**Hand-over after the customer visit**

The customer rents laboratory equipment to clinics and testing campaigns. They want an automatic benchtop decapper for blood tubes, because staff now pull caps by hand, with sore thumbs and spatter. Units change site often, meet untrained users and come back dirty.

- **Tubes:** PET, 13 x 100 to ISO 6710, 12.6 mm across, up to 15 g filled. The push-in safety caps are 15.6 mm across and 18 mm high, and stand 6.5 mm above the rim. A straight pull takes up to 50 N, and tubes may be wet. Caps are thrown away.
- **Work:** one tube a second, in batches of at least 20, unattended, stopping by itself at the end. Expect 1,000 tubes a day, 250 days a year, for five years.
- **Waste:** caps must reach an open bin untouched. It stands against the left edge of the bench, its rim 100 mm below the bench top. The machine may overhang that edge by 100 mm.
- **Space:** 500 mm deep and 280 mm wide on the bench, under a shelf 550 mm above it. One person carries the machine, so 12 kg at most.
- **Supply:** 220 V, 50 Hz, 45 W at most, through an IEC 60320 C14 inlet. Safety to IEC 61010-1. Nobody may reach moving parts, yet the operator wants to see the tubes.
- **Cleaning:** daily wiping with disinfectant, often alcohol. Whatever touches tubes or caps should come out without tools.
- **Jams:** cleared on site without opening the housing.

They expect to take 300 a year. It is a middle-priced product: cost matters, but a unit that comes back broken costs them more. Processes and suppliers are open.

# The design

**What one cap asks for**

The cap's skirt reaches 18 - 6.5 = 11.5 mm below the rim, so the cap must rise straight by more than that before it moves sideways. The pull is 50 N, and a filled tube weighs 15 g, so something must hold the tube down. Five years make 1.25 million openings.

**A ring, not a row**

Twenty tubes in a row at 20 mm pitch are 400 mm long. The row must pass the head from end to end, which needs about 800 mm against 500 available. A ring turns on the spot. I choose 24 places on a 155 mm circle, 20.2 mm apart, in three acetal discs 173 mm across. The lowest has 9 mm seats for the round tube ends; the upper two have 13.5 mm holes. The rack rests on a hub, is turned by a pin and lifts off by a handle.

**Taking hold with 4.6 mm between caps**

Jaws that close from left and right would have to work in the 20.2 - 15.6 = 4.6 mm between neighbours. As caps are scrap, a needle can pierce the side instead. The head passes over the cap, drops on the side facing the ring's centre, comes back level to pierce, then lifts.

The hardened stainless needle is 2 mm thick and projects 5 mm. With 50 N at the middle of that length it sees 50 x 2.5 / 0.785 = 160 MPa, and twice that if the cap hangs on its point. A leaf spring lands on the cap and sets the needle about 4 mm below its top, above the tube's rim. I allow 60 N for piercing, to be tested.

Behind the rack a fixed wedge tips a pivoted stripper, which pushes the cap off. An acetal skid holds the arm down meanwhile.

**Holding the tube down**

A stainless V shoe with two rubber pads presses the tube from the housing side. With flanks at 60 degrees to each other, each pad carries the full push. At the least push, 107 N, a wet tube with friction 0.3 is held by 2 x 107 x 0.3 = 64 N, against 50.

A cushion spring between cam and shoe takes up tolerances. At 10.2 N/mm and 12.5 mm of compression it gives 128 N, at about 620 MPa in 1.8 mm wire of at least 2020 MPa strength.

**One shaft keeps the order**

Separate motors for arm, shoe and rack would need sensors and a controller to keep them from colliding. One camshaft at 60 rpm fixes the order mechanically and opens one tube per turn.

- A lever of 99 mm moves the arm through 35 mm. The cam drives it back, for piercing and stripping; a spring returns it.
- A rocker guides the arm's height from a second track and lifts the cap about 14 mm.
- A third cam pushes a tappet 12 mm, which moves the shoe by 9 through the cushion spring, and a fourth steps the rack.

The synchronous gearmotor gives 20 W at 750 rpm, or 0.255 N m. Through 12.5:1 at 73% that is 2.3 N m. I estimate a greased peak of 1.8 N m, to be tested. The 8 mm shaft sees under 30 MPa of torsion at 2.5 N m. The shoe's cam loads it with 191 N at most, which over the 67 mm between motor flange and bearing bends it with 191 x 67 / 4 / 50 = 64 MPa from this cam alone; the other cams and the notches of the flats are still to be added. It runs in the motor at one end and a 608 bearing near the other, with the rack's cam outside it. That bearing's bracket is tightened only once the shaft has found its place.

**Stepping the rack**

A feed rod moves a 50 mm crank by 17.5 mm, which swings it 20 degrees. The step is 15, so the pawl has 5 to drop behind its tooth. A leaf spring holds each place. The spindle runs in two sealed 6800 bearings, and a collar standing 9 mm above the deck keeps spills out.

**Caps over the bench edge**

An open slide would let spatter out on the way. Instead, 40 mm PVC pipe leads out to the left at 40.7 degrees, steep enough for friction up to 0.86. Its 36 mm bore passes a tumbling cap, 24 mm over its diagonal. The outlet ends 49 mm below the bench top, above the bin.

**A clear hood that stays open**

The hood is 3 mm PETG on two hinge screws. Wave springs brake it, so it should stay where it is left. It opens 111 degrees, onto two aluminium stops. A switch cuts the motor at 3 mm of lift, and the motor's magnet stops the shaft within an estimated 5 degrees.

**Made for three hundred a year**

This volume does not repay moulds or press tools.

- The base is folded 3 mm aluminium. Deck, front wall and cover are 1.2 mm steel, laser cut, folded and powder coated. Rims that hands meet are brushed first.
- Brackets are milled aluminium. The main bracket, motor plate and carousel housing stand on dowels, one in a hole and one in a slot, so that hole distances need not match exactly.
- Discs are routed from acetal sheet. That asks for flat parts with all countersinks on one side.
- Cams are milled C45 with hardened tracks. Set screws bear on shaft flats, so no cam needs timing.
- The bushes of lever, arm and rocker are bronze, as is the tappet.

Motor, switches, bearings, cam followers, elbow, knob and fasteners are bought.

**Switches instead of a board**

Live runs from a fused inlet through the power switch, the latching stop button and the hood switch. Start pulls in a relay, which holds itself through two home switches in parallel. The relay therefore lets go by itself only when camshaft and rack are both home, after the last tube. After the stop button, the hood or a power cut has stopped the motor, only Start runs it again. Its thermal protector, however, may reset by itself. No cable crosses a moving joint, and the cover's leads end in a plug, except its earth lead, which is bolted on.

**Assembly and service**

The ratchet housing goes onto the base first, then the deck with the front wall. The bracket with arm and tube support follows, then the camshaft, built up on the bench with its motor, then levers, chute, head, hood and cover. The cover comes off with four screws. Cam tracks, pivots and ratchet need fresh grease yearly. The ratchet is slow to reach: cover, rack, chute, hood, head, wedge, tube support and drive disk come off first, then the deck.

**Check against the brief**

The model that follows does not yet have the changes called for below; all of them hold up its release.

- Tubes: the 50 N pull on a wet tube is met on paper, with only 14 N to spare; to be tested.
- Speed and batch: met, 60 rpm and 24 tubes, with a stop at the end, provided that tests confirm the estimated torque.
- Life: to be tested. Run dry, the mechanism could stall the motor, so the yearly grease is essential.
- Waste: the outlet is met, with 70 mm of overhang against 100 allowed; that every cap falls into the chute is to be tested.
- Space: met in width and height, but in depth only if the mains plug stands out less than 25 mm behind. A straight one usually needs more, so an angled one must be specified and measured. Without the plug the machine is 444 mm deep over the knob, or 475 while the hood swings up, of 500; 244 wide over the hinge screws, of 280; and about 492 high with the hood open, of 550.
- Mass: estimated at 9 kg; to be weighed.
- Changes of site: to be tested, with knocks and with untrained users. The drop pipe reaches 49 mm below the feet, so the chute must come off for carrying.
- Supply: about 0.2 A at 220 V, or 44 VA; to be measured.
- IEC 61010-1: to be tested.
- Visibility: met by the clear hood.
- Guarding: missed with the chute out, otherwise to be tested. The hood switch stops the motor, but the hood's cut-out leaves gaps beside the chute that a test finger must not pass. Low down by the front wall one is about 15 mm wide, against the finger's 12, so a collar on the chute must close it. Without the chute fingers fit through, so it must close a second switch in line with the hood's. Still to be worked out is a place for this switch that the chute reaches and a finger does not.
- Cleaning without tools: partly missed. Rack, head and chute come out by hand, but the shoe is screwed on and must be wiped in place. The head comes off only with the arm halted in mid-stroke, because the wedge blocks it at home. The shoe must clip onto its plunger, with a hold to be tested against the 50 N pull. Whether halting the arm first is acceptable is a question to the customer.
- Alcohol: to be tested for the hood. Acrylic can craze, so it would need an alcohol-free cleaner. PETG is a clear sheet that cuts and cements as easily, and withstands alcohol better. It is softer and slightly heavier: where an acrylic hood would load the hinge brake with 0.85 N m, this one does with 0.85 x 1.27 / 1.18 = 0.91, against the 1.1 that the brake should hold. Stiffness, crazing and the hold of the brake must be tested.
- Jams: missed for safety. A 5 mm hex key through the cover's right side winds the motor back with the housing closed. There is no overload clutch: the motor stalls, and a blocked tube may see about 115 N. Whether a filled tube survives that must be tested; if not, the rack's drive needs a slipping clutch. If the thermal protector resets meanwhile, the key spins in the hand, so a shutter over its hole must open a switch in line with the stop button. Only 3.8 mm lie between motor and cover there, so the switch must sit beside the motor, and how the shutter reaches it is still to be worked out.
- Cost: not costed; parts and labour for 300 a year must be priced.

One more weak spot: pulling back on the open hood's knob tips the machine at about 25 N, and the cover's rear corner may yield at a similar load. The front feet must become suction feet, their grip tested on worn benches and the corner stiffened to match; they must be peeled off before each move.

design.py (build123d, millimetres) builds the pieces and their assembly, and ends with product, the parts list, where each made piece names the folder of its shop programs. Its other words: bodies: what moves as one, the first standing still; joins: how the copies of a body hold; joints: a tree, each at 0 in the pose drawn; stops: copies that meet at the end of a range; followers: pushed along until they touch; springs: their two ends; cables: drawn only; order: each copy with the way it comes from, and how far; show: about six seconds of the product at work; pushed: stays until it is moved on; bends: pressed aside as the other moves; edge: stands at a table's edge; yearly: how many are made in a year; spec: the ratings, loads, sizes and flows of such a product; turn: leaves its place by turning; drives: what moves each axis; tools: tool points with their payload. Part 1 of 4:

FILE: design.py
"""Benchtop carousel decapper for blood tubes: one gearmotor, one camshaft, one tube a second."""
from math import acos, asin, atan2, cos, degrees, radians, sin, sqrt, tan

from build123d import *


# x runs forward from the front wall, y to the right, z up from the bench.
X, Y, Z = Vector(1, 0, 0), Vector(0, 1, 0), Vector(0, 0, 1)
UP = (Align.CENTER, Align.CENTER, Align.MIN)
PITCH = {2.5: 0.45, 3: 0.5, 4: 0.7, 5: 0.8}
CLEAR = {3: 3.4, 4: 4.5, 5: 5.5}
CLINCH = {3: 4.2, 4: 5.4}
SINK = (6.72 - CLEAR[3]) / 2  # countersink for ISO 10642 M3
LEAD = 0.3  # lead-in on shafts and bores
PLAY = 0.05  # off the shaft of a running fit
PRESS = 0.04  # on the shaft of a press fit
CORNER = 2.1  # inside corners that a 4 mm cutter leaves
TIGHT = 0.02  # off the reamed hole of a pressed pin or bearing
NYLON_T = 0.8  # nylon washer M4
DOWEL_D, DOWEL_L, DOWEL_DEPTH = 4, 10, 7.5  # ISO 2338 m6, pressed into the base in pairs
DOWEL_SLOT, DOWEL_FLOAT = 4.03, 0.5  # the second of a pair stands in a slot that points at the first, with so much room each way


def polar(r, angle):
    return Vector(r * cos(radians(angle)), r * sin(radians(angle)))


# ---- Body
HALF, FRONT, REAR, TOP, DECK, FOOT_H = 118, 222, -198, 206, 38, 8
SHEET, SHEET_R = 1.21, 1
BEND = SHEET + SHEET_R
EDGE_BREAK, RELIEF_EDGE = 0.2, 5  # the rims of cover and deck are brushed before coating, but for the short edges of their reliefs
CORNER_GAP = 0.4  # between their end walls and sides, before the coat
REAR_LEAN, EDGE_LEAN, EDGE_X = 11, 10, -43  # the cover's rear wall, and the slanted front edge of its sides
CHEEK, CHEEK_L = 111, 48  # the front wall's cheeks are set in for the hood, and stand on the base
LIP, LIP_TOP, HOOK_Z = 3.7, 190, (186, 125)  # their flanges hook behind the cover's lips, which end below the hood's stops
NOSE_R, SEAM_Z, SEAM = 2, 198, 0.2
WALL_FOOT = 15  # spot-welded lap on the deck
LEG_YS, LEG_W, LEG_L, LEG_SCREW_X = (-95, 76), 22, 16, -27  # the deck's rear legs
BASE_T, BASE_R, BASE_RIM = 3.04, 4, 24  # tray
BASE_PLAY = 0.4  # between the front and side rims and the coated deck or cover
BASE_HALF, FLOOR = HALF - SHEET - BASE_PLAY, FOOT_H + BASE_T
ACCESS_X, ACCESS_Z, ACCESS_D = 84, 22, 8  # from the right, a screwdriver reaches the detent leaf in the built machine
FEET = [(x, y) for x in (-162, 188) for y in (-84, 84)]
COVER_SCREWS = [(x, s) for x in (-178, -50) for s in (-1, 1)]
COVER_SCREW_Z = 24.5
RIGHT_SHORT = 7  # the cover's right side ends at the base's rim, to pass the brake's ram
MID = -17  # plane of arm, support and carousel
SLOT_W, SLOT_Z0, SLOT_Z1, SURROUND_T = 16, 154, 195, 3
PANEL_X, START_Y, STOP_Y, POWER_Y = -19, 13, 36, 66
START_D, STOP_D, POWER_CUT = 12, 7, (22, 30)

# ---- Hood
HOOD_T, HINGE_GAP, HINGE_D = 3, 0.8, 8
BRAKE_BORE, BRAKE_D = 12, 16  # a wave spring in each hinge pad presses with 155 N: 1.1 N m in all, against 0.91 from the weight of the hood
HINGE_X, HINGE_Z, EAR_R = -26, 191, 13
HOOD_IN = CHEEK + HINGE_GAP + HOOD_T
HOOD_X, HOOD_Z, RIDGE_X, HOOD_LIP = 221.5, 155, 19, 2.5
HOOD_SLOPE = degrees(atan2(HINGE_Z + EAR_R - HOOD_Z, HOOD_X - RIDGE_X))
NOTCH, NOTCH_R = Vector(20, 68), 35
KNOB_Z = 62
# Open, its sides and their pads lie flat on two stops that hang on the hinges: 60 N on the knob press them with 25 MPa, and they stay clear of the cover
HOOD_OPEN, LUG_W, LUG_H, LUG_PLATE_T = 111, 6.3, 6.6, 5
STRIKER_X, STRIKER_Z, STRIKER_W, STRIKER_ROOT = -6, 64, 9, (2, 32)  # through a slot in the wall to the hood switch, which opens at 3 mm of lift

# ---- Carousel, for ISO 6710 tubes 13 x 100
HUB_X, PLACES, TUBE_R, OPENED = 125, 24, 77.5, 5
STEP = 360 / PLACES
HOME = 180 + (OPENED + 1) * STEP
DISC_D, DISC_T, DISC_Z, DISC_PITCH = 173, 4, 43, 42
TUBE_D, TUBE_L, TUBE_HOLE, SEAT_D = 12.6, 100, 13.5, 9
TUBE_Z = DISC_Z + DISC_T - TUBE_D / 2 + sqrt(TUBE_D ** 2 - SEAT_D ** 2) / 2
CAP_D, CAP_H, CAP_CROWN, CAP_LIFT = 15.6, 18, 6.5, 3.2
PIERCE_N, LIFT_N = 60, 50  # what a cap asks of the needle
STATION = HUB_X - TUBE_R
POST_D, POSTS = 10, [polar(56, a) for a in (90, 210, 330)]
HANDLE_SPAN, HANDLE_ANGLE = 64, 46
HUB_D, HUB_H, DRIVE_D, DRIVE_T, HOME_R, HOME_D, MARK_R = 30, 54, 70, 4, 27, 5, 64  # drive disk and home pin

# ---- Chute, 40 mm PVC pipe to ISO 161-1
PIPE_D, PIPE_WALL, PIPE_SLOPE, PIPE_SKEW = 40, 2, 40.7, 4.6
PIPE_L, MOUTH_MITRE, DROP_L, DROP_MITRE = 140, 60, 57, 30  # the mouth lies against the wall, and its tip reaches 5 beyond the falling cap
RELIEF, RELIEF_FROM = 1.3, 124  # a flat on the rim keeps it 1.6 off the rack as that is lifted
ELBOW_D, ELBOW_R, ELBOW_IN, ELBOW_OUT, SOCKET = 50, 30, 38, 31, 18
OVERHANG = 49.2
ELBOW_AT = Vector(28, -131.5, 58.4)
PIPE_WAY = polar(cos(radians(PIPE_SLOPE)), 90 + PIPE_SKEW) + Z * sin(radians(PIPE_SLOPE))
CHUTE = Plane(ELBOW_AT, polar(1, PIPE_SKEW), PIPE_WAY)
MOUTH_ROLL = 10  # the mouth's rear rim stands higher, where the caps fly
MOUTH = Plane(CHUTE.offset(-SOCKET).location * Rot(0, 0, MOUTH_ROLL))

# ---- Arm and head; the head's origin is on the arm's axis, behind the holder's leg
ARM_Z, HEAD_X, BARREL_D, ROD_D = 169, 57, 11, 8
HOLDER_W, HOLDER_L, HOLDER_LEG, HOLDER_LOW, HOLDER_TOP, HEAD_LOW = 11, 19, 4, -10, 9, -22
STRIPPER_W, STRIPPER_WEB, STRIPPER_TOP, STRIPPER_PIN, STRIPPER_ROLL = 15, 1.7, 12.8, (1.5, 6), (-12.5, 10)
HOLDER_FALL = 1.5  # the holder's top falls away under the wedge
STRIPPER_GAP, STRIPPER_SILL = HOLDER_W + 0.2, -13.5
NEEDLE_Z, NEEDLE_D, NEEDLE_OUT, NEEDLE_POINT, NEEDLE_ROOT = -18, 2, 5, 2.8, 3.2  # the lift bends it with 160 MPa, or 320 if the cap hangs on its point
NEEDLE_SEAT, NEEDLE_COLLAR, NEEDLE_TAIL, NEEDLE_THREAD = 5.5, 1, 7, 5  # piercing drives its collar into the seat, where a nut keeps it clamped
LEAF_T, LEAF_KNEE, LEAF_SCREW_Z = 0.3, 6.8, -7.2
STRIP, STRIP_R, HEIGHT_Z = 0.46, 1.9, TUBE_Z + TUBE_L + CAP_CROWN + CAP_LIFT - ARM_Z
SPIGOT_D, SPIGOT_L = 7, 9
BARREL_X, BARREL_BORE, ROD_X, ROD_HEAD, ROD_L, ROD_FORK, ROD_GAP = -2, 35, -24, 19, 43, 15, 4.9
FORK_PIN_D, FORK_PINS = 3, (3.5, 11.5)  # two pins in reamed holes keep rod and bar in line
BARREL_L = HEAD_X - HOLDER_L - STRIP - BARREL_X
BAYONET, BAYONET_FLOOR, BAYONET_PIN_D = 4, 1.9, 2
BAYONET_CUTS = {"way in": (1.85, 6.5, -2, 7), "quarter turn": (-7, 7, 5, 7.4)}  # across and along the barrel
VEE_W, VEE_FLANK, VEE_FLOOR, VEE_ROLL = 2.1, 30, 3.5, 45  # the bayonet's notch is radial, and the spring draws its V onto the pin
WEDGE_X, WEDGE_Z, WEDGE_T, WEDGE_W, WEDGE_ANGLE = 26, 187, 4.8, 7, 20
# While a cap is stripped the bar runs under a skid, which holds the arm down: 45 N for 15 N on the cap
SKID_X, SKID_L, SKID_H, SKID_SLOPE, SKID_SCREWS = -44.5, 13, 6.7, 5.3, (-3.2, 3.2)

# ---- Main bracket and rocker
BRACKET_X, BRACKET_L, BRACKET_Y0, BRACKET_Y1, FORK_Z, SHORT_CHEEK = -38, 36, -40, 0, 133.5, 160
ROCKER_X, ROCKER_Z, ROCKER_W, ROCKER_BOLT_L, PIVOT_D, BUSH_D, BUSH_FLANGE, FORK_PLAY = -27, 150, 14, 35, 6, 8, 1, 0.1
BAR_H, BAR_TRACK, BAR_PLAY, BAR_ROLLER_D, KEEPER_BACK = 12, 30, 0.4, 8, 1.4  # the bar's milled edges run between a roller and a keeper pin, which leaves 0.3 at any tilt
ROCKER_TAIL, ROCKER_POST = Vector(-59, -6), Vector(-35, 0)  # from its pivot
TAIL_SET = 1  # the follower is clamped in a slot, worth 2 each way at the needle; it is set at home, with a 0.25 feeler between bar and skid
ROCKER_PIN_D, ROCKER_GAP, ROCKER_FLOOR, TAIL_T, TAIL_L = 4, 5, 4.5, 5, 10
SAW_X, SAW_D = ROCKER_POST.X + 9, 80  # the sawn fork runs out in an arc
FORK_Y0, FORK_Y1 = (MID + s * (ROCKER_W / 2 + BUSH_FLANGE + FORK_PLAY) for s in (-1, 1))
ROCKER_PINS = [ROCKER_POST + Vector(x, ARM_Z - ROCKER_Z + z) for x, z in ((0, -(BAR_H + BAR_ROLLER_D) / 2), (-KEEPER_BACK, (BAR_H + ROCKER_PIN_D) / 2 + BAR_PLAY))]
ROCKER_SPRING_Y, ROCKER_ANCHOR_Z = -36.3, 100
WEDGE_SCREWS = [(-39, -33), (-26, -33)]
BRACKET_SCREWS = [(-50, -8), (-26, -32)]
BRACKET_DOWELS = [(-12, -32), (12, -8)]  # x from its middle

# ---- Pull lever
PLATE = 4.76
LEVER_X, LEVER_Y, LEVER_Z, LEVER_W = -109, -20.5, 70, 18
STUD_HOLE, LEVER_BORE, EYE_BORE = 5.01, PIVOT_D + 0.06, PIVOT_D + 0.03  # the bushes close by 0.02 when they are pressed in
LEVER_HUB, LEVER_BUSH_L, BLOCK_L, BLOCK_CHEEK = 11, 16.8, 26, 7.5
BLOCK_Y = LEVER_Y - PLATE - LEVER_HUB + LEVER_BUSH_L / 2
BLOCK_W = LEVER_BUSH_L + 0.2 + 2 * BLOCK_CHEEK
BLOCK_SCREWS = [(-6, -9), (6, 9)]
SPRING_Y, SPRING_Z, ANCHOR_X, ANCHOR_Z = -47.5, 145, -26, 165
LEVER_POST, LEVER_ANCHOR = Vector(LEVER_X, SPRING_Y, SPRING_Z), Vector(ANCHOR_X, SPRING_Y, ANCHOR_Z)

# ---- Motor, camshaft and cams
# One turn: 296 to 28 grip, 310 to 340 pierce, 348 to 52 lift, on to 126 back and strip, 132 home, 146 to 230 index, 148 to 266 forward, 240 to 288 down.
# The height spring lands on the cap and sets the needle 3.9 under its top. The lift track falls away 1.2 further, where the needle still clears the rim of an open tube.
# The pawl stays in its tooth until pads and needle have left the tube, so that the shaft can be wound backward out of a jam.
# The cap rises 14 and stays within 0.5 of the tube's axis until its skirt is 1.5 above the rim. At home the head is behind the rack, which can then be lifted off.
CAM_X, CAM_Z, SHAFT_D, SHAFT_FLAT, SHAFT_COLLAR_D, SHAFT_Y0 = -86, 115, 8, 3.4, 11, -3.5
CAM_T, CAM_HUB_D, CAM_HUB_L, FOLLOWER_D, CAM_LIFTED, CAM_HOME = 5, 16, 8, 13, 52, 132
CAM_L, SUPPORT_Y, INDEX_Y = CAM_T + CAM_HUB_L, -14.5, -58
DECAP_Y, SHAFT_COLLAR_Y, SHAFT_Y1 = SUPPORT_Y - CAM_L, SUPPORT_Y - 2 * CAM_L, INDEX_Y - CAM_L  # two cams butt on the collar, the third is flush with the end
SUPPORT_CAM_R, SUPPORT_STROKE = 20.8, 12
# Tracks: turn of the camshaft, travel of the lever, rocker or tappet there, and its travel for each degree of turn
DECAP_TRACK = [(0, 0, -0.025), (38, -0.9, -0.015), (126, -16, 0), (148, -16, 0), (266, 4.5, 0), (292, 4.5, 0), (340, 0.3, 0)]
LIFT_TRACK = [(0, 0, 0.16), (CAM_LIFTED, 5.8, 0.015), (86, 6.1, 0), (126, 5.6, 0), (148, 5.6, 0), (190, 6, 0), (240, 3.2, -0.08), (276, -0.7, -0.105), (303, -2.1, 0), (334, -2.15, 0)]
SUPPORT_TRACK = [(4, 0, 0), (44, -2.5, -0.125), (106, -10.25, -0.125), (134, -SUPPORT_STROKE, 0), (190, -SUPPORT_STROKE, 0), (218, -10.25, 0.125), (280, -2.5, 0.125), (320, 0, 0)]
# The pawl meets its tooth slowly and slows again over the detent's crest, so that a full rack has settled before the shoe arrives.
INDEX_TRACK = [(0, 0, 0), (60, 0, 0), (90, 3.4, 0.22), (120, 6.8, 0), (146, 4.9, -0.04), (160, 3.8, -0.09), (186, 1.9, -0.05), (230, 0, 0)]
MOTOR_Y, MOTOR_W, MOTOR_L, MOTOR_SHAFT, MOTOR_PILOT, MOTOR_PLATE_T = 21, 70, 92, 10, 24, 10
WIND_D, WIND_KEY = 10, 5  # through the cover's right side a hex key reaches the rotor, and winds the machine home after a jam
MOTOR_HOLES = [polar(41, 45 + 90 * i) for i in range(4)]
MOTOR_PLATE_SCREWS = [(CAM_X + x, MOTOR_Y - MOTOR_PLATE_T / 2) for x in (-27, 0, 27)]
MOTOR_PLATE_DOWELS, MOTOR_PLATE_SOLE = [(-17, 0), (17, 0)], Plane((0, FLOOR - CAM_Z, MOTOR_PLATE_T / 2), X, Y)
SWITCH_HUB_D, SWITCH_HUB_Y, LIFT_AT, HUB_SCREWS = 24, 10.5, 13, (10, 21.5)
SWITCH_HUB_L = SWITCH_HUB_Y - SUPPORT_Y
SWITCH_T, SWITCH_HOLES, SWITCH_PIVOT, SWITCH_TABS, SWITCH_BACK = 10.3, [(-2.1, 19.9), (20.1, 9.6)], (12, 5.4), (4, 14), 30  # V-size microswitch
SWITCH_DROP = 11  # the lever's swing, 2.4 at the roller: from 0.8 past its switching point to 1 beyond its release
HUB_DIP, HUB_FLANK, HUB_NOTCH_L, HOME_LATE = 2.8, 20, 8, 8  # this switch is open from 128 to 156, and so shut again before the carousel's switch opens
END_T, END_H, END_FLOAT, END_BEARING_W = 10, 42, 0.5, 7  # the end bracket floats on its screws until the shaft has found its place
END_SCREWS = [(x, CAM_Z + z) for x in (-50, -26) for z in (-14, 14)]

# ---- Tube support and chute clip
SUPPORT_D, SUPPORT_SEAT, SUPPORT_X1, SUPPORT_WALL = 25, 22, 27.2, 6.2
SUPPORT_X0, SUPPORT_SCREW_X = BRACKET_X - BRACKET_L / 2, -28
TAPPET_D, PLUNGER_D, PLUNGER_L, CUSHION_L, CUSHION, DIMPLE = 16, 11, 50, 48, 3, 1.5
TAPPET_X0, TAPPET_X1, SUPPORT_PIN_X = CAM_X + SUPPORT_CAM_R, 1, -7
PAD_T, PAD_W, PAD_H, PAD_R, PAD_SUNK, PAD_ANGLE = 2, 5, 18, 1.7, 1.2, 60  # a pad lies in a pocket in each flank of the shoe's V; the pocket's end takes the cap's pull
SHOE_X, SHOE_T, SHOE_H, SHOE_RIM, SHOE_SPOT_D = 36.7, 2.5, 21, 1, 9
CLIP_W, CLIP_T, CLIP_R, CLIP_X, CLIP_TAB, CLIP_CLOSE, CLIP_SEAT_D, RIVET_SINK = 10, 0.76, 3.1, 20.5, 20, 20, 22, 1.1
CLIP = Plane((CLIP_X, MID, CAM_Z), (0, PIPE_WAY.Y, PIPE_WAY.Z), X)
CLIP_REACH = (ELBOW_AT - CLIP.origin).dot(CLIP.y_dir) - PIPE_D / 2
RIVETS = [CLIP.from_local_coords((-x, CLIP_REACH)) for x in (29, 20)]

# ---- Index lever and feed rod
INDEX_X, INDEX_Z, INDEX_W, INDEX_ROLLER_D, INDEX_JOURNAL = -51, 176, 14, 24, 9
CRANK_R, FEED_Z, FEED_D, FEED_STROKE = 50, 23, 8, 17.5
INDEX_SWING = degrees(asin(FEED_STROKE / (INDEX_Z - FEED_Z)))
INDEX_ARM = polar(INDEX_Z - CAM_Z, INDEX_SWING - 90)
FEED_Y, FEED_X0, CRANK_PIN_X = MID - CRANK_R, INDEX_X + INDEX_W / 2 + FEED_STROKE, HUB_X + FEED_STROKE / 2
FEED_ROD_X = FEED_X0 + 8  # a screw in the rod's end sets where the stroke ends, by 2 each way
FEED_COLLAR_X, CRANK_ANCHOR_X, CRANK_SPRING_Z = 18.5, 70, 15
GUIDE_XS, GUIDE_L, GUIDE_W, GUIDE_H, GUIDE_SCREWS = (-10, 60), 10, 28, 20, (-9, 9)
STOP_X = -71

# ---- Ratchet under the deck
HOUSING_L, HOUSING_Y0, HOUSING_Y1, WINDOW_L, WINDOW_R, HOUSING_SILL, HOUSING_ROOF = 98, -17, 26, 66, 6, 6, 5
HOUSING_H = DECK - SHEET - FLOOR
COLLAR_D, COLLAR_H, COLLAR_GAP = 23, 10, 1.5  # the collar stands 9 above the deck, twice as high as a spill creeps in the gap
COLLAR_TOP = FLOOR + HOUSING_H + COLLAR_H
UPPER_BEARING_Z = COLLAR_TOP - 5
SEAL_D, SEAL_T, SEAL_GROOVE = 31, 1.5, 1  # the foam ring under the deck is squeezed by a third
HOUSING_SCREWS = [(x, 0) for x in (-41, 41)]
HOUSING_DOWELS = [(x, -10) for x, _ in HOUSING_SCREWS]
DECK_SCREWS = [(x, y) for x, _ in HOUSING_SCREWS for y in (-9, 9)]
SPINDLE_D, SPINDLE_Z0, SPINDLE_Z1, SPINDLE_SEAT, SPINDLE_FLAT, DISK_SCREW_Z = 10, 8.5, 72, 49, 4.5, 63
FLAT_ANGLE, FLAT_L, CLIP_GROOVE = 75, 7, (8, 1.05)
CRANK_Z, CRANK_T, CRANK_BORE = 17.3, 3.04, 16
CRANK_SWING = 2 * degrees(asin(FEED_STROKE / 2 / CRANK_R))
CRANK_ANGLE = 270 + CRANK_SWING / 2
CRANK_PIN_Y = MID + polar(CRANK_R, CRANK_ANGLE).Y
WHEEL_Z, TEETH_Z, RING_Z, WHEEL_TOP, WHEEL_SCREW_Z = 17.2, 20.5, 25.3, 30.5, 27.5
TIP_R, GULLET_R, GULLET, PAWL_NOSE, TIP_LAND, RING_R = 24, 22, 1.3, 1, 1.5, 20
DIP, DIP_FLANK = 2.9, 25  # the home notch in the ring
PAWL_PIVOT, PAWL_POST, CRANK_POST, PAWL_LEAD = Vector(30, 0), Vector(39, 0), Vector(39, 19), 32
PAWL_PIN_D = 5  # a blocked rack stalls the motor with 400 N on the pawl: 330 MPa in its screw, which a nut clamps through the crank
GULLET_ANGLE = CRANK_ANGLE + PAWL_LEAD
DETENT_Z, DETENT_W, DETENT_T, DETENT_R, DETENT_SCREWS = 20, 5.2, 0.76, 3.1, (-37.5, -44.5)
DETENT_ROOT, DETENT_SET, DETENT_TIP = -28, 1.5, Vector(3.05, 20.8)
DETENT_FOOT_W, DETENT_NECK, DETENT_NECK_R = 9, DETENT_ROOT - 1, 6  # the foot runs into the blade without a corner, as the leaf flexes at every step
STANDOFF_H = 15

# ---- Electrics
INLET_Y, INLET_UP, INLET_CUT = 45, 25, (31.4, 27.2)
STRIP_AT, STRIP_PITCH, STRIP_HOLES = Vector(-90, 72), 10, (-20, 20)
CAPACITOR_AT = Vector(-144, 98)
RELAY_AT, RELAY_HOLES, RELAY_H = Vector(-32, 26), (-19, 19), 36
WIRE_D, WIRE_R, LOOM_Y, PLUG_Z, PLUG_L = 2, 7, 51, 130, 28
COVER_CLIP, BOW_Y, BOW_Z, UNDER_PANEL = Vector(-42, 86, TOP - SHEET), 98, 160, 168
STUD_L = 20  # base, two nuts and four lugs with their washers take 14.6
EARTH_AT, BOND_Y, BOND_DOWN, WALL_BOND = Vector(-168, 4), 88, 130, Plane((-30, CHEEK, 48), X, -Y)


def edge_x(z):
    """The slanted front edge of the cover's sides."""
    return EDGE_X + (TOP - z) * tan(radians(EDGE_LEAN))


# ================================================================ features


def at(origin, way=Z, x_dir=None):
    """A place whose z axis points along way."""
    way = Vector(way)
    return Plane(origin, x_dir or (Y if abs(way.X) > 0.9 else X - way * way.X), way).location


def outline(points, plane=Plane.XY, radius=0):
    with BuildSketch(plane) as sketch:
        with BuildLine():
            Polyline(*points, close=True)
        make_face()
        if radius:
            fillet(sketch.vertices(), radius)
    return sketch.sketch


def turned(points):
    """Revolves a profile of (radius, z) about z."""
    revolve(outline(points, Plane.XZ), Axis.Z)


def shaft(*steps, start=0, lead=LEAD):
    """A stepped round along z from (diameter, where it ends), with its outer corners chamfered."""
    points, radii, z = [(0, start)], [0, *(d / 2 for d, _ in steps), 0], start
    for before, r, after, (_, end) in zip(radii, radii[1:], radii[2:], steps):
        points += [(r - lead, z), (r, z + lead)] if r > before else [(r, z)]
        points += [(r, end - lead), (r - lead, end)] if r > after else [(r, end)]
        z = end
    turned(points + [(0, z)])


def block(x0, x1, y0, y1, z0, z1, mode=Mode.ADD):
    with Locations(((x0 + x1) / 2, (y0 + y1) / 2, (z0 + z1) / 2)):
        Box(abs(x1 - x0), abs(y1 - y0), abs(z1 - z0), mode=mode)


def hole(origin, way, d, depth, lead=0, blind=False):
    """A hole from origin along way, with a lead-in at its mouth and the drill's point if it is blind."""
    with Locations(at(origin, way)):
        Cylinder(d / 2, depth, align=UP, mode=Mode.SUBTRACT)
        if lead:
            Cone(d / 2 + lead, d / 2, lead, align=UP, mode=Mode.SUBTRACT)
        if blind:
            with Locations((0, 0, depth)):
                Cone(d / 2, 0, d / 2 / tan(radians(59)), align=UP, mode=Mode.SUBTRACT)


def tapped(origin, way, size, depth):
    """A blind thread, drilled two pitches deeper."""
    hole(origin, way, size, depth)
    hole(origin, way, size - PITCH[size], depth + 2 * PITCH[size], blind=True)


def reamed(origin, way, d, depth):
    """A blind H7 hole, drilled 1 mm deeper."""
    hole(origin, way, d, depth, LEAD)
    hole(origin, way, d - 0.2, depth + 1, blind=True)


def dowel_slot(first, second):
    way = Vector(second) - Vector(first)
    with BuildSketch() as sketch:
        with Locations(second):
            SlotCenterToCenter(2 * DOWEL_FLOAT, DOWEL_SLOT, rotation=degrees(atan2(way.Y, way.X)))
    return sketch.sketch


def dowelled(first, second, sole=Plane.XY):
    """Seats of two dowels: the hole places the piece and the slot aligns it."""
    reamed(sole.from_local_coords(first), sole.z_dir, DOWEL_D, DOWEL_DEPTH)
    extrude(sole * dowel_slot(first, second), DOWEL_DEPTH, mode=Mode.SUBTRACT)


def panel(plane, points, t=SHEET):
    """A flat of sheet on the plane."""
    extrude(outline(points, plane), t, dir=plane.z_dir)
    return plane


def rectangle(x0, x1, y0, y1):
    return [(x0, y0), (x1, y0), (x1, y1), (x0, y1)]


def slot(plane, start, end, width):
    """A slot along the plane's y, from centre to centre."""
    with BuildSketch(plane) as sketch:
        with Locations((0, (start + end) / 2)):
            SlotCenterToCenter(end - start, width, rotation=90)
    return sketch.sketch


def fold(plane, a, b, angle=90, r=SHEET_R, t=SHEET):
    """Bends the sheet on from its edge a to b (the flat lies to the right) and gives the flange's plane: x along the edge, y outward."""
    start, end = (plane.from_local_coords(p) for p in (a, b))
    along = (end - start).normalized()
    axis = Axis(start + plane.z_dir * (t + r if angle > 0 else -r), along if angle > 0 else -along)
    edge = Plane(start, along, along.cross(plane.z_dir))
    revolve(outline(rectangle(0, (end - start).length, 0, t), edge), axis, abs(angle))
    turn = Axis((0, 0, 0), axis.direction)
    return Plane(axis.position + (start - axis.position).rotate(turn, abs(angle)), along, plane.z_dir.rotate(turn, abs(angle)))


def strip(plane, width, first, runs, r=STRIP_R, t=STRIP):
    """A strip that starts along the plane's y: a straight, then (bend angle, straight) after one another."""
    plane = panel(plane.shift_origin(plane.from_local_coords((-width / 2, 0))), rectangle(0, width, 0, first), t)
    for angle, length in runs:
        plane = panel(fold(plane, (0, first), (width, first), angle, r, t), rectangle(0, width, 0, length), t)
        first = length


def break_rim(part, start=REAR - SHEET):
    """Chamfers the cut rim of a folded panel ahead of x = start, on both skins, which run on from its level top."""
    skins, faces = list(part.faces().filter_by(Plane.XY).sort_by(SortBy.AREA)[-2:]), [(face, face.edges()) for face in part.faces()]
    for skin in skins:
        for edge in skin.edges():
            skins += [face for face, edges in faces if face not in skins and edge in edges and face.normal_at(edge @ 0.5).dot(skin.normal_at(edge @ 0.5)) > 0.99]
    rim = [edge for skin in skins for edge in skin.outer_wire().edges()]
    chamfer([edge for edge in rim if rim.count(edge) == 1 and edge.length > RELIEF_EDGE and edge.center().X > start], EDGE_BREAK)


def side(y=0):
    """The plane of (x, z) at y; it faces left."""
    return Plane.XZ.offset(-y)


# ================================================================ body

BACK = Plane((REAR, 0, FOOT_H), Y, (cos(radians(REAR_LEAN)), 0, -sin(radians(REAR_LEAN))))  # outside of the rear wall, facing in
HINGE = Vector(HINGE_X, HINGE_Z)
BASE_BEND = BASE_T + BASE_R
BASE_KNEE = BASE_BEND * tan(radians(45 + REAR_LEAN / 2))
INLET = Plane(BACK.from_local_coords((INLET_Y, BASE_KNEE + INLET_UP, SHEET)), Y, BACK.z_dir)
BOND = Plane(BACK.from_local_coords((BOND_Y, TOP - FOOT_H - BOND_DOWN)), Y, BACK.z_dir)
EARTH_STUDS = [(Plane(EARTH_AT + Z * FOOT_H, X, Z), BASE_T), (BOND, SHEET), (WALL_BOND, SHEET)]
TABLE_SWITCH = Plane((HUB_X, MID + RING_R, FOOT_H + STANDOFF_H), X, Z)
CAM_SWITCH = Plane((CAM_X, MOTOR_Y - MOTOR_PLATE_T, CAM_Z - SWITCH_HUB_D / 2), -X, -Y)
HOOD_SWITCH = Plane((STRIKER_X, CHEEK - STANDOFF_H, STRIKER_Z), Z, -Y)
SWITCHES = (CAM_SWITCH, TABLE_SWITCH, HOOD_SWITCH)
STRIKER_Y = CHEEK - STANDOFF_H - SWITCH_T / 2
CHEEK_STANDOFFS = [HOOD_SWITCH.from_local_coords((x, y, -STANDOFF_H)) for x, y in SWITCH_HOLES]
BASE_M5 = BRACKET_SCREWS + MOTOR_PLATE_SCREWS + [(LEVER_X + x, BLOCK_Y + y) for x, y in BLOCK_SCREWS] + [(HUB_X + x, MID + y) for x, y in HOUSING_SCREWS]
BASE_M4 = [(x, FEED_Y + y) for x in (*GUIDE_XS, STOP_X) for y in GUIDE_SCREWS]
BASE_DOWELS = [(u + x, v + y) for u, v, pair in ((BRACKET_X, 0, BRACKET_DOWELS), (HUB_X, MID, HOUSING_DOWELS), (CAM_X, MOTOR_Y - MOTOR_PLATE_T / 2, MOTOR_PLATE_DOWELS)) for x, y in pair]
LEG_SCREWS = [(LEG_SCREW_X, y) for y in LEG_YS]
STANDOFFS = [(HUB_X + x, MID + RING_R + y) for x, y in SWITCH_HOLES]
BASE_M3 = [(STRIP_AT.X + x, STRIP_AT.Y) for x in STRIP_HOLES] + [(CAPACITOR_AT.X, CAPACITOR_AT.Y)] + [(RELAY_AT.X, RELAY_AT.Y + y) for y in RELAY_HOLES]


def make_base():
    y, front = BASE_HALF - BASE_BEND, FRONT - SHEET - BASE_PLAY - BASE_BEND
    rear, rim = REAR + SHEET / cos(radians(REAR_LEAN)) + BASE_KNEE, BASE_RIM - BASE_BEND
    bend = dict(r=BASE_R, t=BASE_T)
    with BuildPart() as p:
        floor = panel(Plane.XY.offset(FOOT_H), rectangle(rear, front, -y, y), BASE_T)
        for a, b, length in (((rear, y), (front, y), front - rear), ((front, -y), (rear, -y), front - rear), ((front, y), (front, -y), 2 * y)):
            panel(fold(floor, a, b, **bend), rectangle(0, length, 0, rim), BASE_T)
        back = panel(fold(floor, (rear, -y), (rear, y), 90 + REAR_LEAN, **bend), rectangle(0, 2 * y, 0, rim), BASE_T)
        panel(back, rectangle(y + INLET_Y - 26, y + INLET_Y + 26, 0, INLET_UP + 22), BASE_T)
        with Locations(INLET):  # IEC 60320 C14 inlet with fuse drawer
            Box(*INLET_CUT, 10, mode=Mode.SUBTRACT)
        for places, d in ((BASE_M5, CLEAR[5]), (BASE_M4, CLEAR[4]), (BASE_DOWELS, DOWEL_D - TIGHT), (FEET + LEG_SCREWS, CLINCH[4]), (STANDOFFS + BASE_M3, CLINCH[3]), ([(EARTH_AT.X, EARTH_AT.Y)], 4), ([(CRANK_ANCHOR_X, CRANK_PIN_Y)], 2.5), ([(HUB_X, MID)], 17)):
            for place in places:
                hole((*place, FOOT_H), Z, d, BASE_T)
        for x, s in COVER_SCREWS:
            hole((x, s * HALF, COVER_SCREW_Z), -s * Y, CLINCH[3], 6)
        hole((ACCESS_X, BASE_HALF, ACCESS_Z), -Y, ACCESS_D, BASE_T)
    return p.part


def make_deck(brushed=True):
    y, front, drop = HALF - BEND, FRONT - BEND, DECK - FOOT_H - BEND
    rear, foot = edge_x(DECK - BEND) + SEAM, edge_x(FOOT_H) + SEAM
    with BuildPart() as p:
        top = panel(Plane((0, 0, DECK), X, -Z), rectangle(rear, front, -y, y))
        length = front - rear
        panel(fold(top, (rear, y), (front, y)), [(0, 0), (length + BEND, 0), (length + BEND, drop), (foot - rear, drop)])
        panel(fold(top, (front, -y), (rear, -y)), [(-BEND, 0), (length, 0), (front - foot, drop), (-BEND, drop)])
        panel(fold(top, (front, y), (front, -y)), rectangle(CORNER_GAP - SHEET_R, 2 * y + SHEET_R - CORNER_GAP, 0, drop))
        for middle in LEG_YS:
            y0, y1 = -middle - LEG_W / 2, -middle + LEG_W / 2
            panel(top, rectangle(-WALL_FOOT, rear, y0, y1))
            height = DECK - FLOOR - 2 * BEND
            leg = panel(fold(top, (-WALL_FOOT, y0), (-WALL_FOOT, y1)), rectangle(0, LEG_W, 0, height))
            panel(fold(leg, (0, height), (LEG_W, height), -90), rectangle(0, LEG_W, 0, LEG_L))
        for place in LEG_SCREWS:
            hole((*place, FLOOR), Z, CLEAR[4] + 0.5, SHEET)
        hole((HUB_X, MID, DECK), -Z, COLLAR_D + 0.5, SHEET)
        hole((ACCESS_X, HALF, ACCESS_Z), -Y, ACCESS_D, SHEET)
        for x, y in DECK_SCREWS:
            hole((HUB_X + x, MID + y, DECK), -Z, CLEAR[4], SHEET)
        if brushed:
            break_rim(p.part, 0)  # its legs and rear edge lie under the cover
    return p.part


def make_front_wall():
    y, low, high = CHEEK - BEND, DECK + BEND, SEAM_Z - SEAM
    top, heel, sole = TOP - SHEET - SEAM, -WALL_FOOT - 3, FLOOR + 2 * SEAM  # the sole stands where the base's bend begins
    edge = lambda z: (edge_x(z) - (SHEET - SHEET_R) / cos(radians(EDGE_LEAN)), z)
    hook = [edge(z) for z in HOOK_Z]
    ledge = [tuple(HINGE + Vector(EAR_R, reach).rotate(Axis.Z, HOOD_OPEN))[:2] for reach in (EAR_R - 1, EAR_R + LUG_W + 1)]  # the lug of the hood's stop bears on it
    ear = [*ledge, (ledge[1][0], LIP_TOP), edge(HOOK_Z[0] + 2)]
    cheek = [(-BEND, DECK + SEAM), (-BEND, top - 1), (-BEND - 1, top), edge(top), *ear, edge(HOOK_Z[1] - 3), (-CHEEK_L, 60), (-CHEEK_L, sole), (heel, sole), (heel, DECK + SEAM)]
    with BuildPart() as p:
        wall = panel(Plane((0, 0, 0), -Y, -X), rectangle(-y, y, low, high))
        for a, b, s in (((-y, low), (-y, high), 1), ((y, high), (y, low), -1)):
            own = lambda points: [(s * (z - a[1]), -x - BEND) for x, z in points]
            wing = panel(fold(wall, a, b), own(cheek))
            start, end = own(hook)[::-s]
            panel(fold(wing, start, end, -90), rectangle(0, (Vector(end) - Vector(start)).length, 0, LIP))
        panel(fold(wall, (y, low), (-y, low)), rectangle(0, 2 * y, 0, WALL_FOOT - BEND))
        with BuildSketch(Plane.YZ):
            with Locations((MID, (SLOT_Z0 + SLOT_Z1) / 2)):
                SlotOverall(SLOT_Z1 - SLOT_Z0, SLOT_W, rotation=90)
            with Locations((MID, CAM_Z)):
                Circle(SUPPORT_D / 2 + 0.6)
            with Locations((STRIKER_Y, STRIKER_Z + 0.5)):
                RectangleRounded(STRIKER_W + 3, HOOD_T + 3, 1)
        extrude(amount=-SHEET, mode=Mode.SUBTRACT)
        for s in (-1, 1):
            hole((HINGE_X, s * CHEEK, HINGE_Z), -s * Y, CLINCH[4], SHEET)
        for place in CHEEK_STANDOFFS:
            hole(place, -Y, CLINCH[3], SHEET)
        hole(WALL_BOND.origin, -Y, 4, SHEET)
    return p.part


def make_cover(brushed=True):
    y, drop, lean = HALF - BEND, TOP - FOOT_H - BEND, radians(REAR_LEAN)
    corner, knee = REAR + (TOP - FOOT_H) * tan(lean), BEND * tan(radians(45 - REAR_LEAN / 2))
    rear, nose, inset = corner + knee, -NOSE_R - SHEET, BEND / cos(radians(EDGE_LEAN))
    edge = lambda z, back=0: (edge_x(z) - back, TOP - BEND - z)
    front = edge(TOP - BEND, inset + 1.5)[0]  # the open hood passes this corner
    lip = [edge(LIP_TOP, inset), edge(DECK + 1.5, inset)]
    flank = lambda less: [(corner - BEND * tan(lean), 0), (front, 0), edge(LIP_TOP + 8, inset), edge(DECK - 1, inset), edge(DECK - 1), edge(FOOT_H + less), (REAR + less * tan(lean), drop - less)]
    with BuildPart() as p:
        top = panel(Plane((0, 0, TOP), X, -Z), rectangle(rear, front, -y, y))
        panel(top, rectangle(front, nose, -CHEEK, CHEEK))
        panel(fold(top, (nose, CHEEK), (nose, -CHEEK), r=NOSE_R), rectangle(0, 2 * CHEEK, 0, TOP + nose - SEAM_Z))
        for a, b, s, less in (((rear, y), (front, y), 1, 0), ((front, -y), (rear, -y), -1, RIGHT_SHORT)):
            own = lambda points: [(s * (u - a[0]), v) for u, v in points]
            wing = panel(fold(top, a, b), own(flank(less)))
            start, end = own(lip)[::-s]
            panel(fold(wing, start, end), rectangle(0, (Vector(end) - Vector(start)).length, 0, LIP))
        slant = (TOP - FOOT_H) / cos(lean) - knee - SHEET * tan(lean)
        panel(fold(top, (rear, -y), (rear, y), 90 - REAR_LEAN), rectangle(CORNER_GAP - SHEET_R, 2 * y + SHEET_R - CORNER_GAP, 0, slant))
        with Locations(BACK), Locations((INLET_Y, 0)):
            Box(INLET_CUT[0] + 6, 2 * (BASE_KNEE + INLET_UP + 18), 6, mode=Mode.SUBTRACT)
        hole(BOND.origin, BOND.z_dir, 4, SHEET)
        hole((CAM_X, HALF, CAM_Z), -Y, WIND_D, SHEET)
        for x, s in COVER_SCREWS:
            hole((x, s * HALF, COVER_SCREW_Z), -s * Y, CLEAR[3] + 0.4, SHEET)
        with Locations((PANEL_X, POWER_Y, TOP)):
            Box(*POWER_CUT, 4, mode=Mode.SUBTRACT)
        hole((PANEL_X, START_Y, TOP), -Z, START_D, SHEET)
        hole((PANEL_X, STOP_Y, TOP), -Z, STOP_D, SHEET)
        if brushed:
            break_rim(p.part)
    return p.part


def make_slot_surround():
    with BuildPart() as p:
        with BuildSketch():
            RectangleRounded(SLOT_W + 16, SLOT_Z1 - SLOT_Z0 + 5, 3)
            SlotOverall(SLOT_Z1 - SLOT_Z0 - 2, BARREL_D + 1.5, rotation=90, mode=Mode.SUBTRACT)
        extrude(amount=SURROUND_T)
    return p.part


# ================================================================ hood, about its hinge


def hood_side(notched):
    ear = HINGE + polar(EAR_R, 180 + EDGE_LEAN)
    rear = lambda z: Vector(edge_x(z) + 1, z)
    mouth = NOTCH + polar(NOTCH_R, degrees(asin((DECK - NOTCH.Y) / NOTCH_R)))
    crown, corner = NOTCH + polar(NOTCH_R, 107), Vector(HOOD_X, HOOD_Z) - HINGE
    with BuildPart() as p:
        with BuildSketch() as sketch:
            with BuildLine():
                rim = [(HINGE_X, HINGE_Z + EAR_R), (RIDGE_X, HINGE_Z + EAR_R), (HOOD_X, HOOD_Z), (HOOD_X, DECK)]
                if notched:
                    Polyline(*(Vector(q) - HINGE for q in (*rim, mouth)))
                    ThreePointArc(mouth - HINGE, NOTCH + X * NOTCH_R - HINGE, crown - HINGE)
                    Polyline(crown - HINGE, rear(92) - HINGE, ear - HINGE)
                else:
                    Polyline(*(Vector(q) - HINGE for q in (*rim, rear(DECK), ear)))
                CenterArc((0, 0), EAR_R, 90, 90 + EDGE_LEAN)
            make_face()
            fillet(sketch.vertices().sort_by_distance(corner)[0], 2 * HOOD_T)
        extrude(amount=HOOD_T, dir=Z)
        hole((0, 0, 0), Z, HINGE_D, HOOD_T)
    return p.part


def make_hood_left():
    return hood_side(True)


def make_hood_right():
    return hood_side(False)


def make_hood_top():
    knee, ridge = (2 * HOOD_T * tan(radians(angle / 2)) for angle in (90 - HOOD_SLOPE, HOOD_SLOPE))
    with BuildPart() as p:
        slope = (HOOD_X - RIDGE_X) / cos(radians(HOOD_SLOPE))
        runs = [(90 - HOOD_SLOPE, slope - knee - ridge), (HOOD_SLOPE, RIDGE_X - HOOD_LIP - ridge)]
        strip(Plane((0, 0, 0), -Y, -X), 2 * HOOD_IN, HOOD_Z - DECK - knee, runs, HOOD_T, HOOD_T)
        hole((0, 0, KNOB_Z - DECK), -X, CLEAR[4], HOOD_T)
    return p.part


def make_hinge_pad():
    """Its top is flush with the side's, so that both bear on the stop when the hood is open."""
    with BuildPart() as p:
        with BuildSketch() as sketch:
            Polygon(*rectangle(-12, 27.5, -11.5, EAR_R), align=None)
            fillet(sketch.vertices().group_by(Axis.X)[0], 11)
            fillet(sketch.vertices().group_by(Axis.X)[-1], 4)
            Circle(BRAKE_D / 2 + 0.25, mode=Mode.SUBTRACT)
        extrude(amount=HOOD_T)
    return p.part


def make_hood_striker():
    """Cemented to the right side; its tongue pushes the switch's roller straight back."""
    half, reach, (heel, toe) = STRIKER_W / 2, HOOD_IN - STRIKER_Y, STRIKER_ROOT
    with BuildPart() as p:
        extrude(outline([(STRIKER_X, -half), (heel + STRIKER_W, -half), (toe, reach - 4), (toe, reach), (heel, reach), (heel, half), (STRIKER_X, half)], radius=1), HOOD_T, dir=Z)
    return p.part


def make_hood_stop():
    """Clamped inside the cheek, over the hinge's nut. Its square lug reaches out behind the hood and lies on the cheek's ledge; it fits either side."""
    middle, half = sqrt(2) * (EAR_R + LUG_W / 2), LUG_W / sqrt(2)
    nose = [(middle, -half), (middle + half, 0), (middle, half)]
    with BuildPart() as p:
        extrude(outline([(-7, -4), (-4, -7), (7, -7), *nose, (7, 7), (-4, 7), (-7, 4)], radius=0.3), LUG_PLATE_T, dir=-Z)
        extrude(outline([(middle - half + 1, -1), *nose, (middle - half + 1, 1)], radius=0.3), LUG_H, dir=Z)
        hole((0, 0, 0), -Z, CLEAR[4], LUG_PLATE_T)
        hole((0, 0, 0), -Z, 8, 2.2)  # locates on a self-clinching nut M4
    return p.part


def make_hinge_bush():
    grip = HINGE_GAP + 2 * HOOD_T
    with BuildPart() as p:
        shaft((HINGE_D - 0.2, grip), (11.5, grip + 1))
        hole((0, 0, 0), Z, 4.2, grip + 1)
    return p.part


# ================================================================ carousel


def disc(tube_hole):
    Cylinder(DISC_D / 2, DISC_T, align=UP)
    with PolarLocations(TUBE_R, PLACES):
        Hole(tube_hole / 2)
    with Locations(*POSTS):
        Hole(CLEAR[3] / 2)


def countersink(origin, way):
    hole(origin, way, CLEAR[3], DISC_T, SINK)


def make_bottom_disc():
    with BuildPart() as p:
        disc(SEAT_D)
        hole((0, 0, 0), Z, HUB_D, DISC_T)
        hole(polar(HOME_R, HOME), Z, HOME_D + 0.1, DISC_T, 0.5)
        for post in POSTS:
            countersink(post, Z)
    return p.part


def make_middle_disc():
    with BuildPart() as p:
        disc(TUBE_HOLE)
        hole((0, 0, 0), Z, HUB_D, DISC_T)
    return p.part


def make_top_disc():
    with BuildPart() as p:
        disc(TUBE_HOLE)
        for s in (-1, 1):
            hole(polar(s * HANDLE_SPAN / 2, HANDLE_ANGLE), Z, CLEAR[4], DISC_T)
        hole(polar(MARK_R, HOME), Z, CLEAR[3], DISC_T)  # home mark
        for post in POSTS:
            countersink(post + Z * DISC_T, -Z)
    return p.part


def make_post():
    with BuildPart() as p:
        shaft((POST_D, DISC_PITCH - DISC_T))
        tapped((0, 0, 0), Z, 3, 8)
        tapped((0, 0, DISC_PITCH - DISC_T), -Z, 3, 8)
    return p.part


def make_drive_disk():
    r, seat = HUB_D / 2 - 0.1, SPINDLE_SEAT - DISC_Z
    with BuildPart() as p:
        turned([(0, -DRIVE_T), (DRIVE_D / 2 - LEAD, -DRIVE_T), (DRIVE_D / 2, LEAD - DRIVE_T), (DRIVE_D / 2, -1), (DRIVE_D / 2 - 1, 0), (r, 0), (r, HUB_H - 7), (r - 5, HUB_H), (0, HUB_H)])
        hole((0, 0, -DRIVE_T), Z, COLLAR_D + 2 * COLLAR_GAP, DRIVE_T + seat)
        reamed((0, 0, seat), Z, SPINDLE_D, SPINDLE_Z1 - SPINDLE_SEAT + 1)
        hole(polar(HOME_R, HOME) - Z * DRIVE_T, Z, 2.6, DRIVE_T, 1.55)  # ISO 10642 M2.5
        hole((0, 0, DISK_SCREW_Z - DISC_Z), polar(1, FLAT_ANGLE), 4, HUB_D)
    return p.part


def make_home_pin():
    r = HOME_D / 2
    with BuildPart() as p:
        turned([(0, 0), (r - LEAD, 0), (r, LEAD), (r, 8), (1, 12), (0, 12)])
        tapped((0, 0, 0), Z, 2.5, 7)
    return p.part


# ================================================================ chute


def pipe(length, mitre):
    with BuildPart() as p:
        with BuildSketch():
            Circle(PIPE_D / 2)
            Circle(PIPE_D / 2 - PIPE_WALL, mode=Mode.SUBTRACT)
        extrude(amount=length + PIPE_D)
        split(bisect_by=Plane((0, 0, length), X, (0, -sin(radians(mitre)), cos(radians(mitre)))), keep=Keep.BOTTOM)
    return p.part

def make_chute():
    with BuildPart() as p:
        add(pipe(PIPE_L, MOUTH_MITRE))
        block(PIPE_D / 2 - RELIEF, PIPE_D, -PIPE_D, PIPE_D, RELIEF_FROM, PIPE_L + PIPE_D, Mode.SUBTRACT)
        for rivet in RIVETS:
            mouth = MOUTH.to_local_coords(rivet + CLIP.y_dir * (PIPE_WALL + 0.5))
            hole(mouth, (MOUTH.to_local_coords(rivet) - mouth).normalized(), 3.1, 6, RIVET_SINK + 0.5)
    return p.part


def make_drop_pipe():
    return pipe(DROP_L, DROP_MITRE)


def make_chute_clip():
    """Lies in the support barrel's groove, and holds the barrel between its V and the pipe; about the barrel's axis."""
    r, outer = CLIP_SEAT_D / 2, CLIP_R + CLIP_T
    corner = (r - CLIP_R) * tan(radians(45 + CLIP_CLOSE / 2)) - 0.2
    with BuildPart() as p:
        start = Plane((-r - outer - CLIP_TAB, CLIP_REACH, 0), -Z, -Y)
        strip(start, CLIP_W, CLIP_TAB, [(90, CLIP_REACH - outer + corner), (-90 - CLIP_CLOSE, corner + 0.5), (CLIP_CLOSE + 30, 7)], CLIP_R, CLIP_T)
        for rivet in RIVETS:
            hole(CLIP.to_local_coords(rivet), -Y, 3.1, CLIP_T)
    return p.part


# ================================================================ arm and head


def make_main_bracket():
    x, half, y0 = BRACKET_X, BRACKET_L / 2, BRACKET_Y0
    with BuildPart() as p:
        short, tall = SHORT_CHEEK - FLOOR, WEDGE_Z - FLOOR
        section = [(y0, 0), (BRACKET_Y1, 0), (BRACKET_Y1, short), (FORK_Y1 + 1, short), (FORK_Y1, short - 1), (FORK_Y1, FORK_Z - FLOOR),
                   (FORK_Y0, FORK_Z - FLOOR), (FORK_Y0, tall - 1), (FORK_Y0 - 1, tall), (y0, tall)]
        extrude(outline(section, Plane.YZ), half, both=True)
        fillet(p.edges().filter_by(Axis.X).group_by(Axis.Z)[1], 6)
        hole((half, MID, CAM_Z - FLOOR), -X, SUPPORT_SEAT, BRACKET_L)
        hole((SUPPORT_SCREW_X - x, MID, CAM_Z - FLOOR), Y, 4, BRACKET_Y1 - MID)
        hole((ROCKER_X - x, y0, ROCKER_Z - FLOOR), Y, PIVOT_D, BRACKET_Y1 - y0)
        hole((ROCKER_X - x, y0, ROCKER_Z - FLOOR), Y, 10.5, BRACKET_Y1 - y0 - ROCKER_BOLT_L)
        for u, z in END_SCREWS + [(INDEX_X, INDEX_Z)]:
            tapped((u - x, y0, z - FLOOR), Y, 5, 10)
        reamed((ANCHOR_X - x, y0, ANCHOR_Z - FLOOR), Y, 5, 10.5)
        for u, y in WEDGE_SCREWS:
            tapped((u - x, y, WEDGE_Z - FLOOR), -Z, 4, 9)
        for u, y in BRACKET_SCREWS:
            tapped((u - x, y, 0), Z, 5, 11)
        dowelled(*BRACKET_DOWELS)
    return p.part


def tail_recess():
    """Room for the follower's nut."""
    return outline(rectangle(ROCKER_TAIL.X - TAIL_L, ROCKER_TAIL.X + TAIL_L, ROCKER_TAIL.Y - 14, ROCKER_TAIL.Y + 14), side(ROCKER_W / 2 - TAIL_T), 5)


def tail_slot():
    return slot(side(0).shift_origin((ROCKER_TAIL.X, 0, ROCKER_TAIL.Y)), -TAIL_SET, TAIL_SET, 5.1)


def make_rocker():
    """About its pivot. Its tail rides on the lift track, and its fork carries the drive bar."""
    with BuildPart() as p:
        with BuildSketch(side(ROCKER_W / 2)) as sketch:
            add(link(Vector(0, 0), 7, ROCKER_TAIL + Y * TAIL_SET, 6))
            add(link(ROCKER_POST - Y * 2, 7, ROCKER_PINS[1], 5))
            fillet(sketch.vertices().sort_by_distance(ROCKER_POST)[:2], 5)
        extrude(amount=ROCKER_W)
        block(ROCKER_TAIL.X, SAW_X, -ROCKER_GAP / 2, ROCKER_GAP / 2, ROCKER_FLOOR, 35, Mode.SUBTRACT)
        hole((SAW_X, -ROCKER_GAP / 2, ROCKER_FLOOR + SAW_D / 2), Y, SAW_D, ROCKER_GAP)
        extrude(tail_recess(), ROCKER_W, dir=-Y, mode=Mode.SUBTRACT)
        extrude(tail_slot(), ROCKER_W, both=True, mode=Mode.SUBTRACT)
        for place, d in ((Vector(0, 0), BUSH_D), (ROCKER_POST, STUD_HOLE), *((pin, ROCKER_PIN_D - TIGHT) for pin in ROCKER_PINS)):
            hole((place.X, -ROCKER_W / 2, place.Y), Y, d, ROCKER_W, LEAD)
    return p.part


def link(a, ra, b, rb):
    """Two rounds joined by their tangents."""
    way = degrees(atan2((b - a).Y, (b - a).X))
    spread = degrees(acos((ra - rb) / (b - a).length))
    with BuildSketch() as sketch:
        with BuildLine():
            CenterArc(a, ra, way + spread, 360 - 2 * spread)
            Line(a + polar(ra, way - spread), b + polar(rb, way - spread))
            CenterArc(b, rb, way - spread, 2 * spread)
            Line(b + polar(rb, way + spread), a + polar(ra, way + spread))
        make_face()
    return sketch.sketch


def make_wedge_bar():
    """About its tip."""
    half, root, rear = WEDGE_W / 2, BRACKET_X + BRACKET_L / 2 - WEDGE_X, SKID_X - SKID_L / 2 - WEDGE_X
    with BuildPart() as p:
        extrude(outline([(0, half), (rear, half), (rear, BRACKET_Y0 - MID), (root, BRACKET_Y0 - MID), (root, -half), (0, -half)]), WEDGE_T, dir=Z)
        fillet(p.edges().filter_by(Axis.Z).sort_by_distance((root, -half, 0))[0], 5)
        split(bisect_by=Plane((0, 0, 0.4), Y, (sin(radians(WEDGE_ANGLE)), 0, cos(radians(WEDGE_ANGLE)))), keep=Keep.BOTTOM)
        for x, y in WEDGE_SCREWS:
            hole((x - WEDGE_X, y - MID, 0), Z, CLEAR[4], WEDGE_T)
        for x in SKID_SCREWS:
            hole((SKID_X + x - WEDGE_X, 0, 0), Z, CLEAR[3], WEDGE_T)
    return p.part


def make_skid():
    """About the middle of its top; its sole slopes like the lifted bar."""
    half = SKID_L / 2
    rise = half * tan(radians(SKID_SLOPE))
    with BuildPart() as p:
        extrude(outline([(-half, 0), (-half, -SKID_H - rise), (half, rise - SKID_H), (half, 0)], Plane.XZ, 0.5), WEDGE_W / 2, both=True)
        for x in SKID_SCREWS:
            hole((x, 0, 0), -Z, 3, SKID_H + rise)
    return p.part


def make_drive_bar(stock=0):
    """About its eye; stock is left on the edges that run on the roller and under the skid."""
    length = ROD_X + ROD_FORK - LEVER_X
    with BuildPart() as p:
        with BuildSketch():
            Circle(9)
            Rectangle(length, BAR_H, align=(Align.MIN, Align.CENTER))
            Circle(BUSH_D / 2, mode=Mode.SUBTRACT)
        extrude(amount=PLATE)
        block(BAR_TRACK, length, -BAR_H / 2 - stock, BAR_H / 2 + stock, 0, PLATE)
        for x in FORK_PINS:
            hole((ROD_X + x - LEVER_X, 0, 0), Z, FORK_PIN_D - TIGHT, PLATE)
    return p.part


def make_bar_roller():
    with BuildPart() as p:
        shaft((BAR_ROLLER_D, ROCKER_GAP - 0.2), lead=0.2)
        hole((0, 0, 0), Z, ROCKER_PIN_D + 0.03, ROCKER_GAP)
    return p.part


def make_eye_bush():
    with BuildPart() as p:
        shaft((11, BUSH_FLANGE), (BUSH_D + PRESS, 5.9))
        hole((0, 0, 5.9), -Z, EYE_BORE, 5.9, LEAD)
    return p.part


def make_inner_rod():
    with BuildPart() as p:
        shaft((BARREL_D, ROD_HEAD), (ROD_D - PLAY, ROD_L))
        block(-ROD_GAP / 2, ROD_GAP / 2, -6, 6, 0, ROD_FORK, Mode.SUBTRACT)
        for z in FORK_PINS:
            hole((BARREL_D / 2, 0, z), -X, FORK_PIN_D - TIGHT, BARREL_D)
        hole((ROD_D / 2, 0, BARREL_X + BAYONET - ROD_X), -X, BAYONET_PIN_D - TIGHT, ROD_D)
    return p.part


def bayonet_cut(sizes):
    return outline(rectangle(*sizes), side(BAYONET_FLOOR), 1.05)


def bayonet_notch(roll):
    half, apex = VEE_W / 2, BAYONET - BAYONET_PIN_D / 2 / sin(radians(VEE_FLANK))
    knee = apex + half / tan(radians(VEE_FLANK))
    return outline([(0, apex), (half, knee), (half, 7), (-half, 7), (-half, knee)], Plane(Rot(0, 0, roll) * side(VEE_FLOOR).location), 0.85)


def make_head_barrel():
    """The bayonet's way in and quarter turn are cut from +y, its notch along the pin."""
    with BuildPart() as p:
        shaft((BARREL_D, BARREL_L), (SPIGOT_D + PRESS / 2, BARREL_L + SPIGOT_L))
        hole((0, 0, 0), Z, ROD_D, BARREL_BORE, LEAD)
        tapped((0, 0, BARREL_L + SPIGOT_L), -Z, 3, 7)
        for cut in BAYONET_CUTS.values():
            extrude(bayonet_cut(cut), 6, dir=Y, mode=Mode.SUBTRACT)
        extrude(bayonet_notch(VEE_ROLL), 3, dir=polar(1, 90 + VEE_ROLL), mode=Mode.SUBTRACT)
    return p.part


def needle_seat():
    with BuildSketch(Plane.YZ) as sketch:
        with Locations((0, NEEDLE_Z)):
            Circle(NEEDLE_SEAT / 2)
    return sketch.sketch


def make_holder():
    top = BARREL_D / 2
    nape = (-1, top - HOLDER_FALL)
    with BuildPart() as p:
        with BuildSketch(side(HOLDER_W / 2)) as sketch:
            Polygon((-HOLDER_L, HOLDER_LOW), (0, HOLDER_LOW), (0, HEAD_LOW), (HOLDER_LEG, HEAD_LOW), (HOLDER_LEG, LEAF_KNEE), (2, HOLDER_TOP), (-1, HOLDER_TOP), nape, (-HOLDER_L, top), align=None)
            for corner in ((0, HOLDER_LOW), nape):
                fillet(sketch.vertices().sort_by_distance(corner)[0], CORNER)
        extrude(amount=HOLDER_W)
        hole((STRIPPER_PIN[0], HOLDER_W / 2, STRIPPER_PIN[1]), -Y, 2 - TIGHT, HOLDER_W)
        reamed((-HOLDER_L, 0, 0), X, SPIGOT_D, SPIGOT_L)
        hole((HOLDER_LEG, 0, 0), -X, 3.2, HOLDER_L)
        tapped((HOLDER_LEG, 0, LEAF_SCREW_Z), -X, 3, 6)
        hole((0, 0, NEEDLE_Z), X, 3.2, HOLDER_LEG)
        extrude(needle_seat(), NEEDLE_COLLAR, mode=Mode.SUBTRACT)
    return p.part


def needle_slot():
    return slot(Plane.YZ, NEEDLE_Z - 0.5, NEEDLE_Z + 0.2, NEEDLE_ROOT + 0.6)


def make_stripper():
    front, (x, z) = HOLDER_LEG - 0.2, STRIPPER_ROLL
    with BuildPart() as p:
        with BuildSketch(side(STRIPPER_W / 2)) as sketch:
            Polygon((-STRIPPER_WEB, HEAD_LOW), (front, HEAD_LOW), (front, 7.7), (2, 9.8), (x + 2.5, STRIPPER_TOP), (x - 2.5, STRIPPER_TOP), (x - 2.5, z - 2.5), (-STRIPPER_WEB, z - 2.5), align=None)
            fillet(sketch.vertices().sort_by_distance((-STRIPPER_WEB, z - 2.5))[0], 3)
        extrude(amount=STRIPPER_W)
        gap = STRIPPER_GAP / 2
        block(0, 5, -gap, gap, HEAD_LOW, STRIPPER_TOP, Mode.SUBTRACT)
        extrude(outline(rectangle(-gap, gap, STRIPPER_SILL, 20), Plane.YZ, CORNER), 20, both=True, mode=Mode.SUBTRACT)
        extrude(needle_slot(), -STRIPPER_WEB, mode=Mode.SUBTRACT)
        hole((STRIPPER_PIN[0], STRIPPER_W / 2, STRIPPER_PIN[1]), -Y, 2.03, STRIPPER_W)
        hole((x, STRIPPER_W / 2, z), -Y, 2 - TIGHT, STRIPPER_W)
    return p.part


def make_stripper_roller():
    with BuildPart() as p:
        shaft((5, HOLDER_W))
        hole((0, 0, 0), Z, 2.1, HOLDER_W)
    return p.part


def make_needle():
    """About the face of its collar; it flares within the stripper's slot."""
    length, r, collar = STRIPPER_WEB + NEEDLE_OUT, NEEDLE_D / 2, NEEDLE_SEAT / 2 - PLAY
    with BuildPart() as p:
        turned([(0, -NEEDLE_TAIL), (1.1, -NEEDLE_TAIL), (1.5, 0.4 - NEEDLE_TAIL), (1.5, -NEEDLE_COLLAR), (collar, -NEEDLE_COLLAR), (collar, 0),
                (NEEDLE_ROOT / 2, 0), (r, STRIPPER_WEB), (r, length - NEEDLE_POINT), (0.1, length), (0, length)])
    return p.part
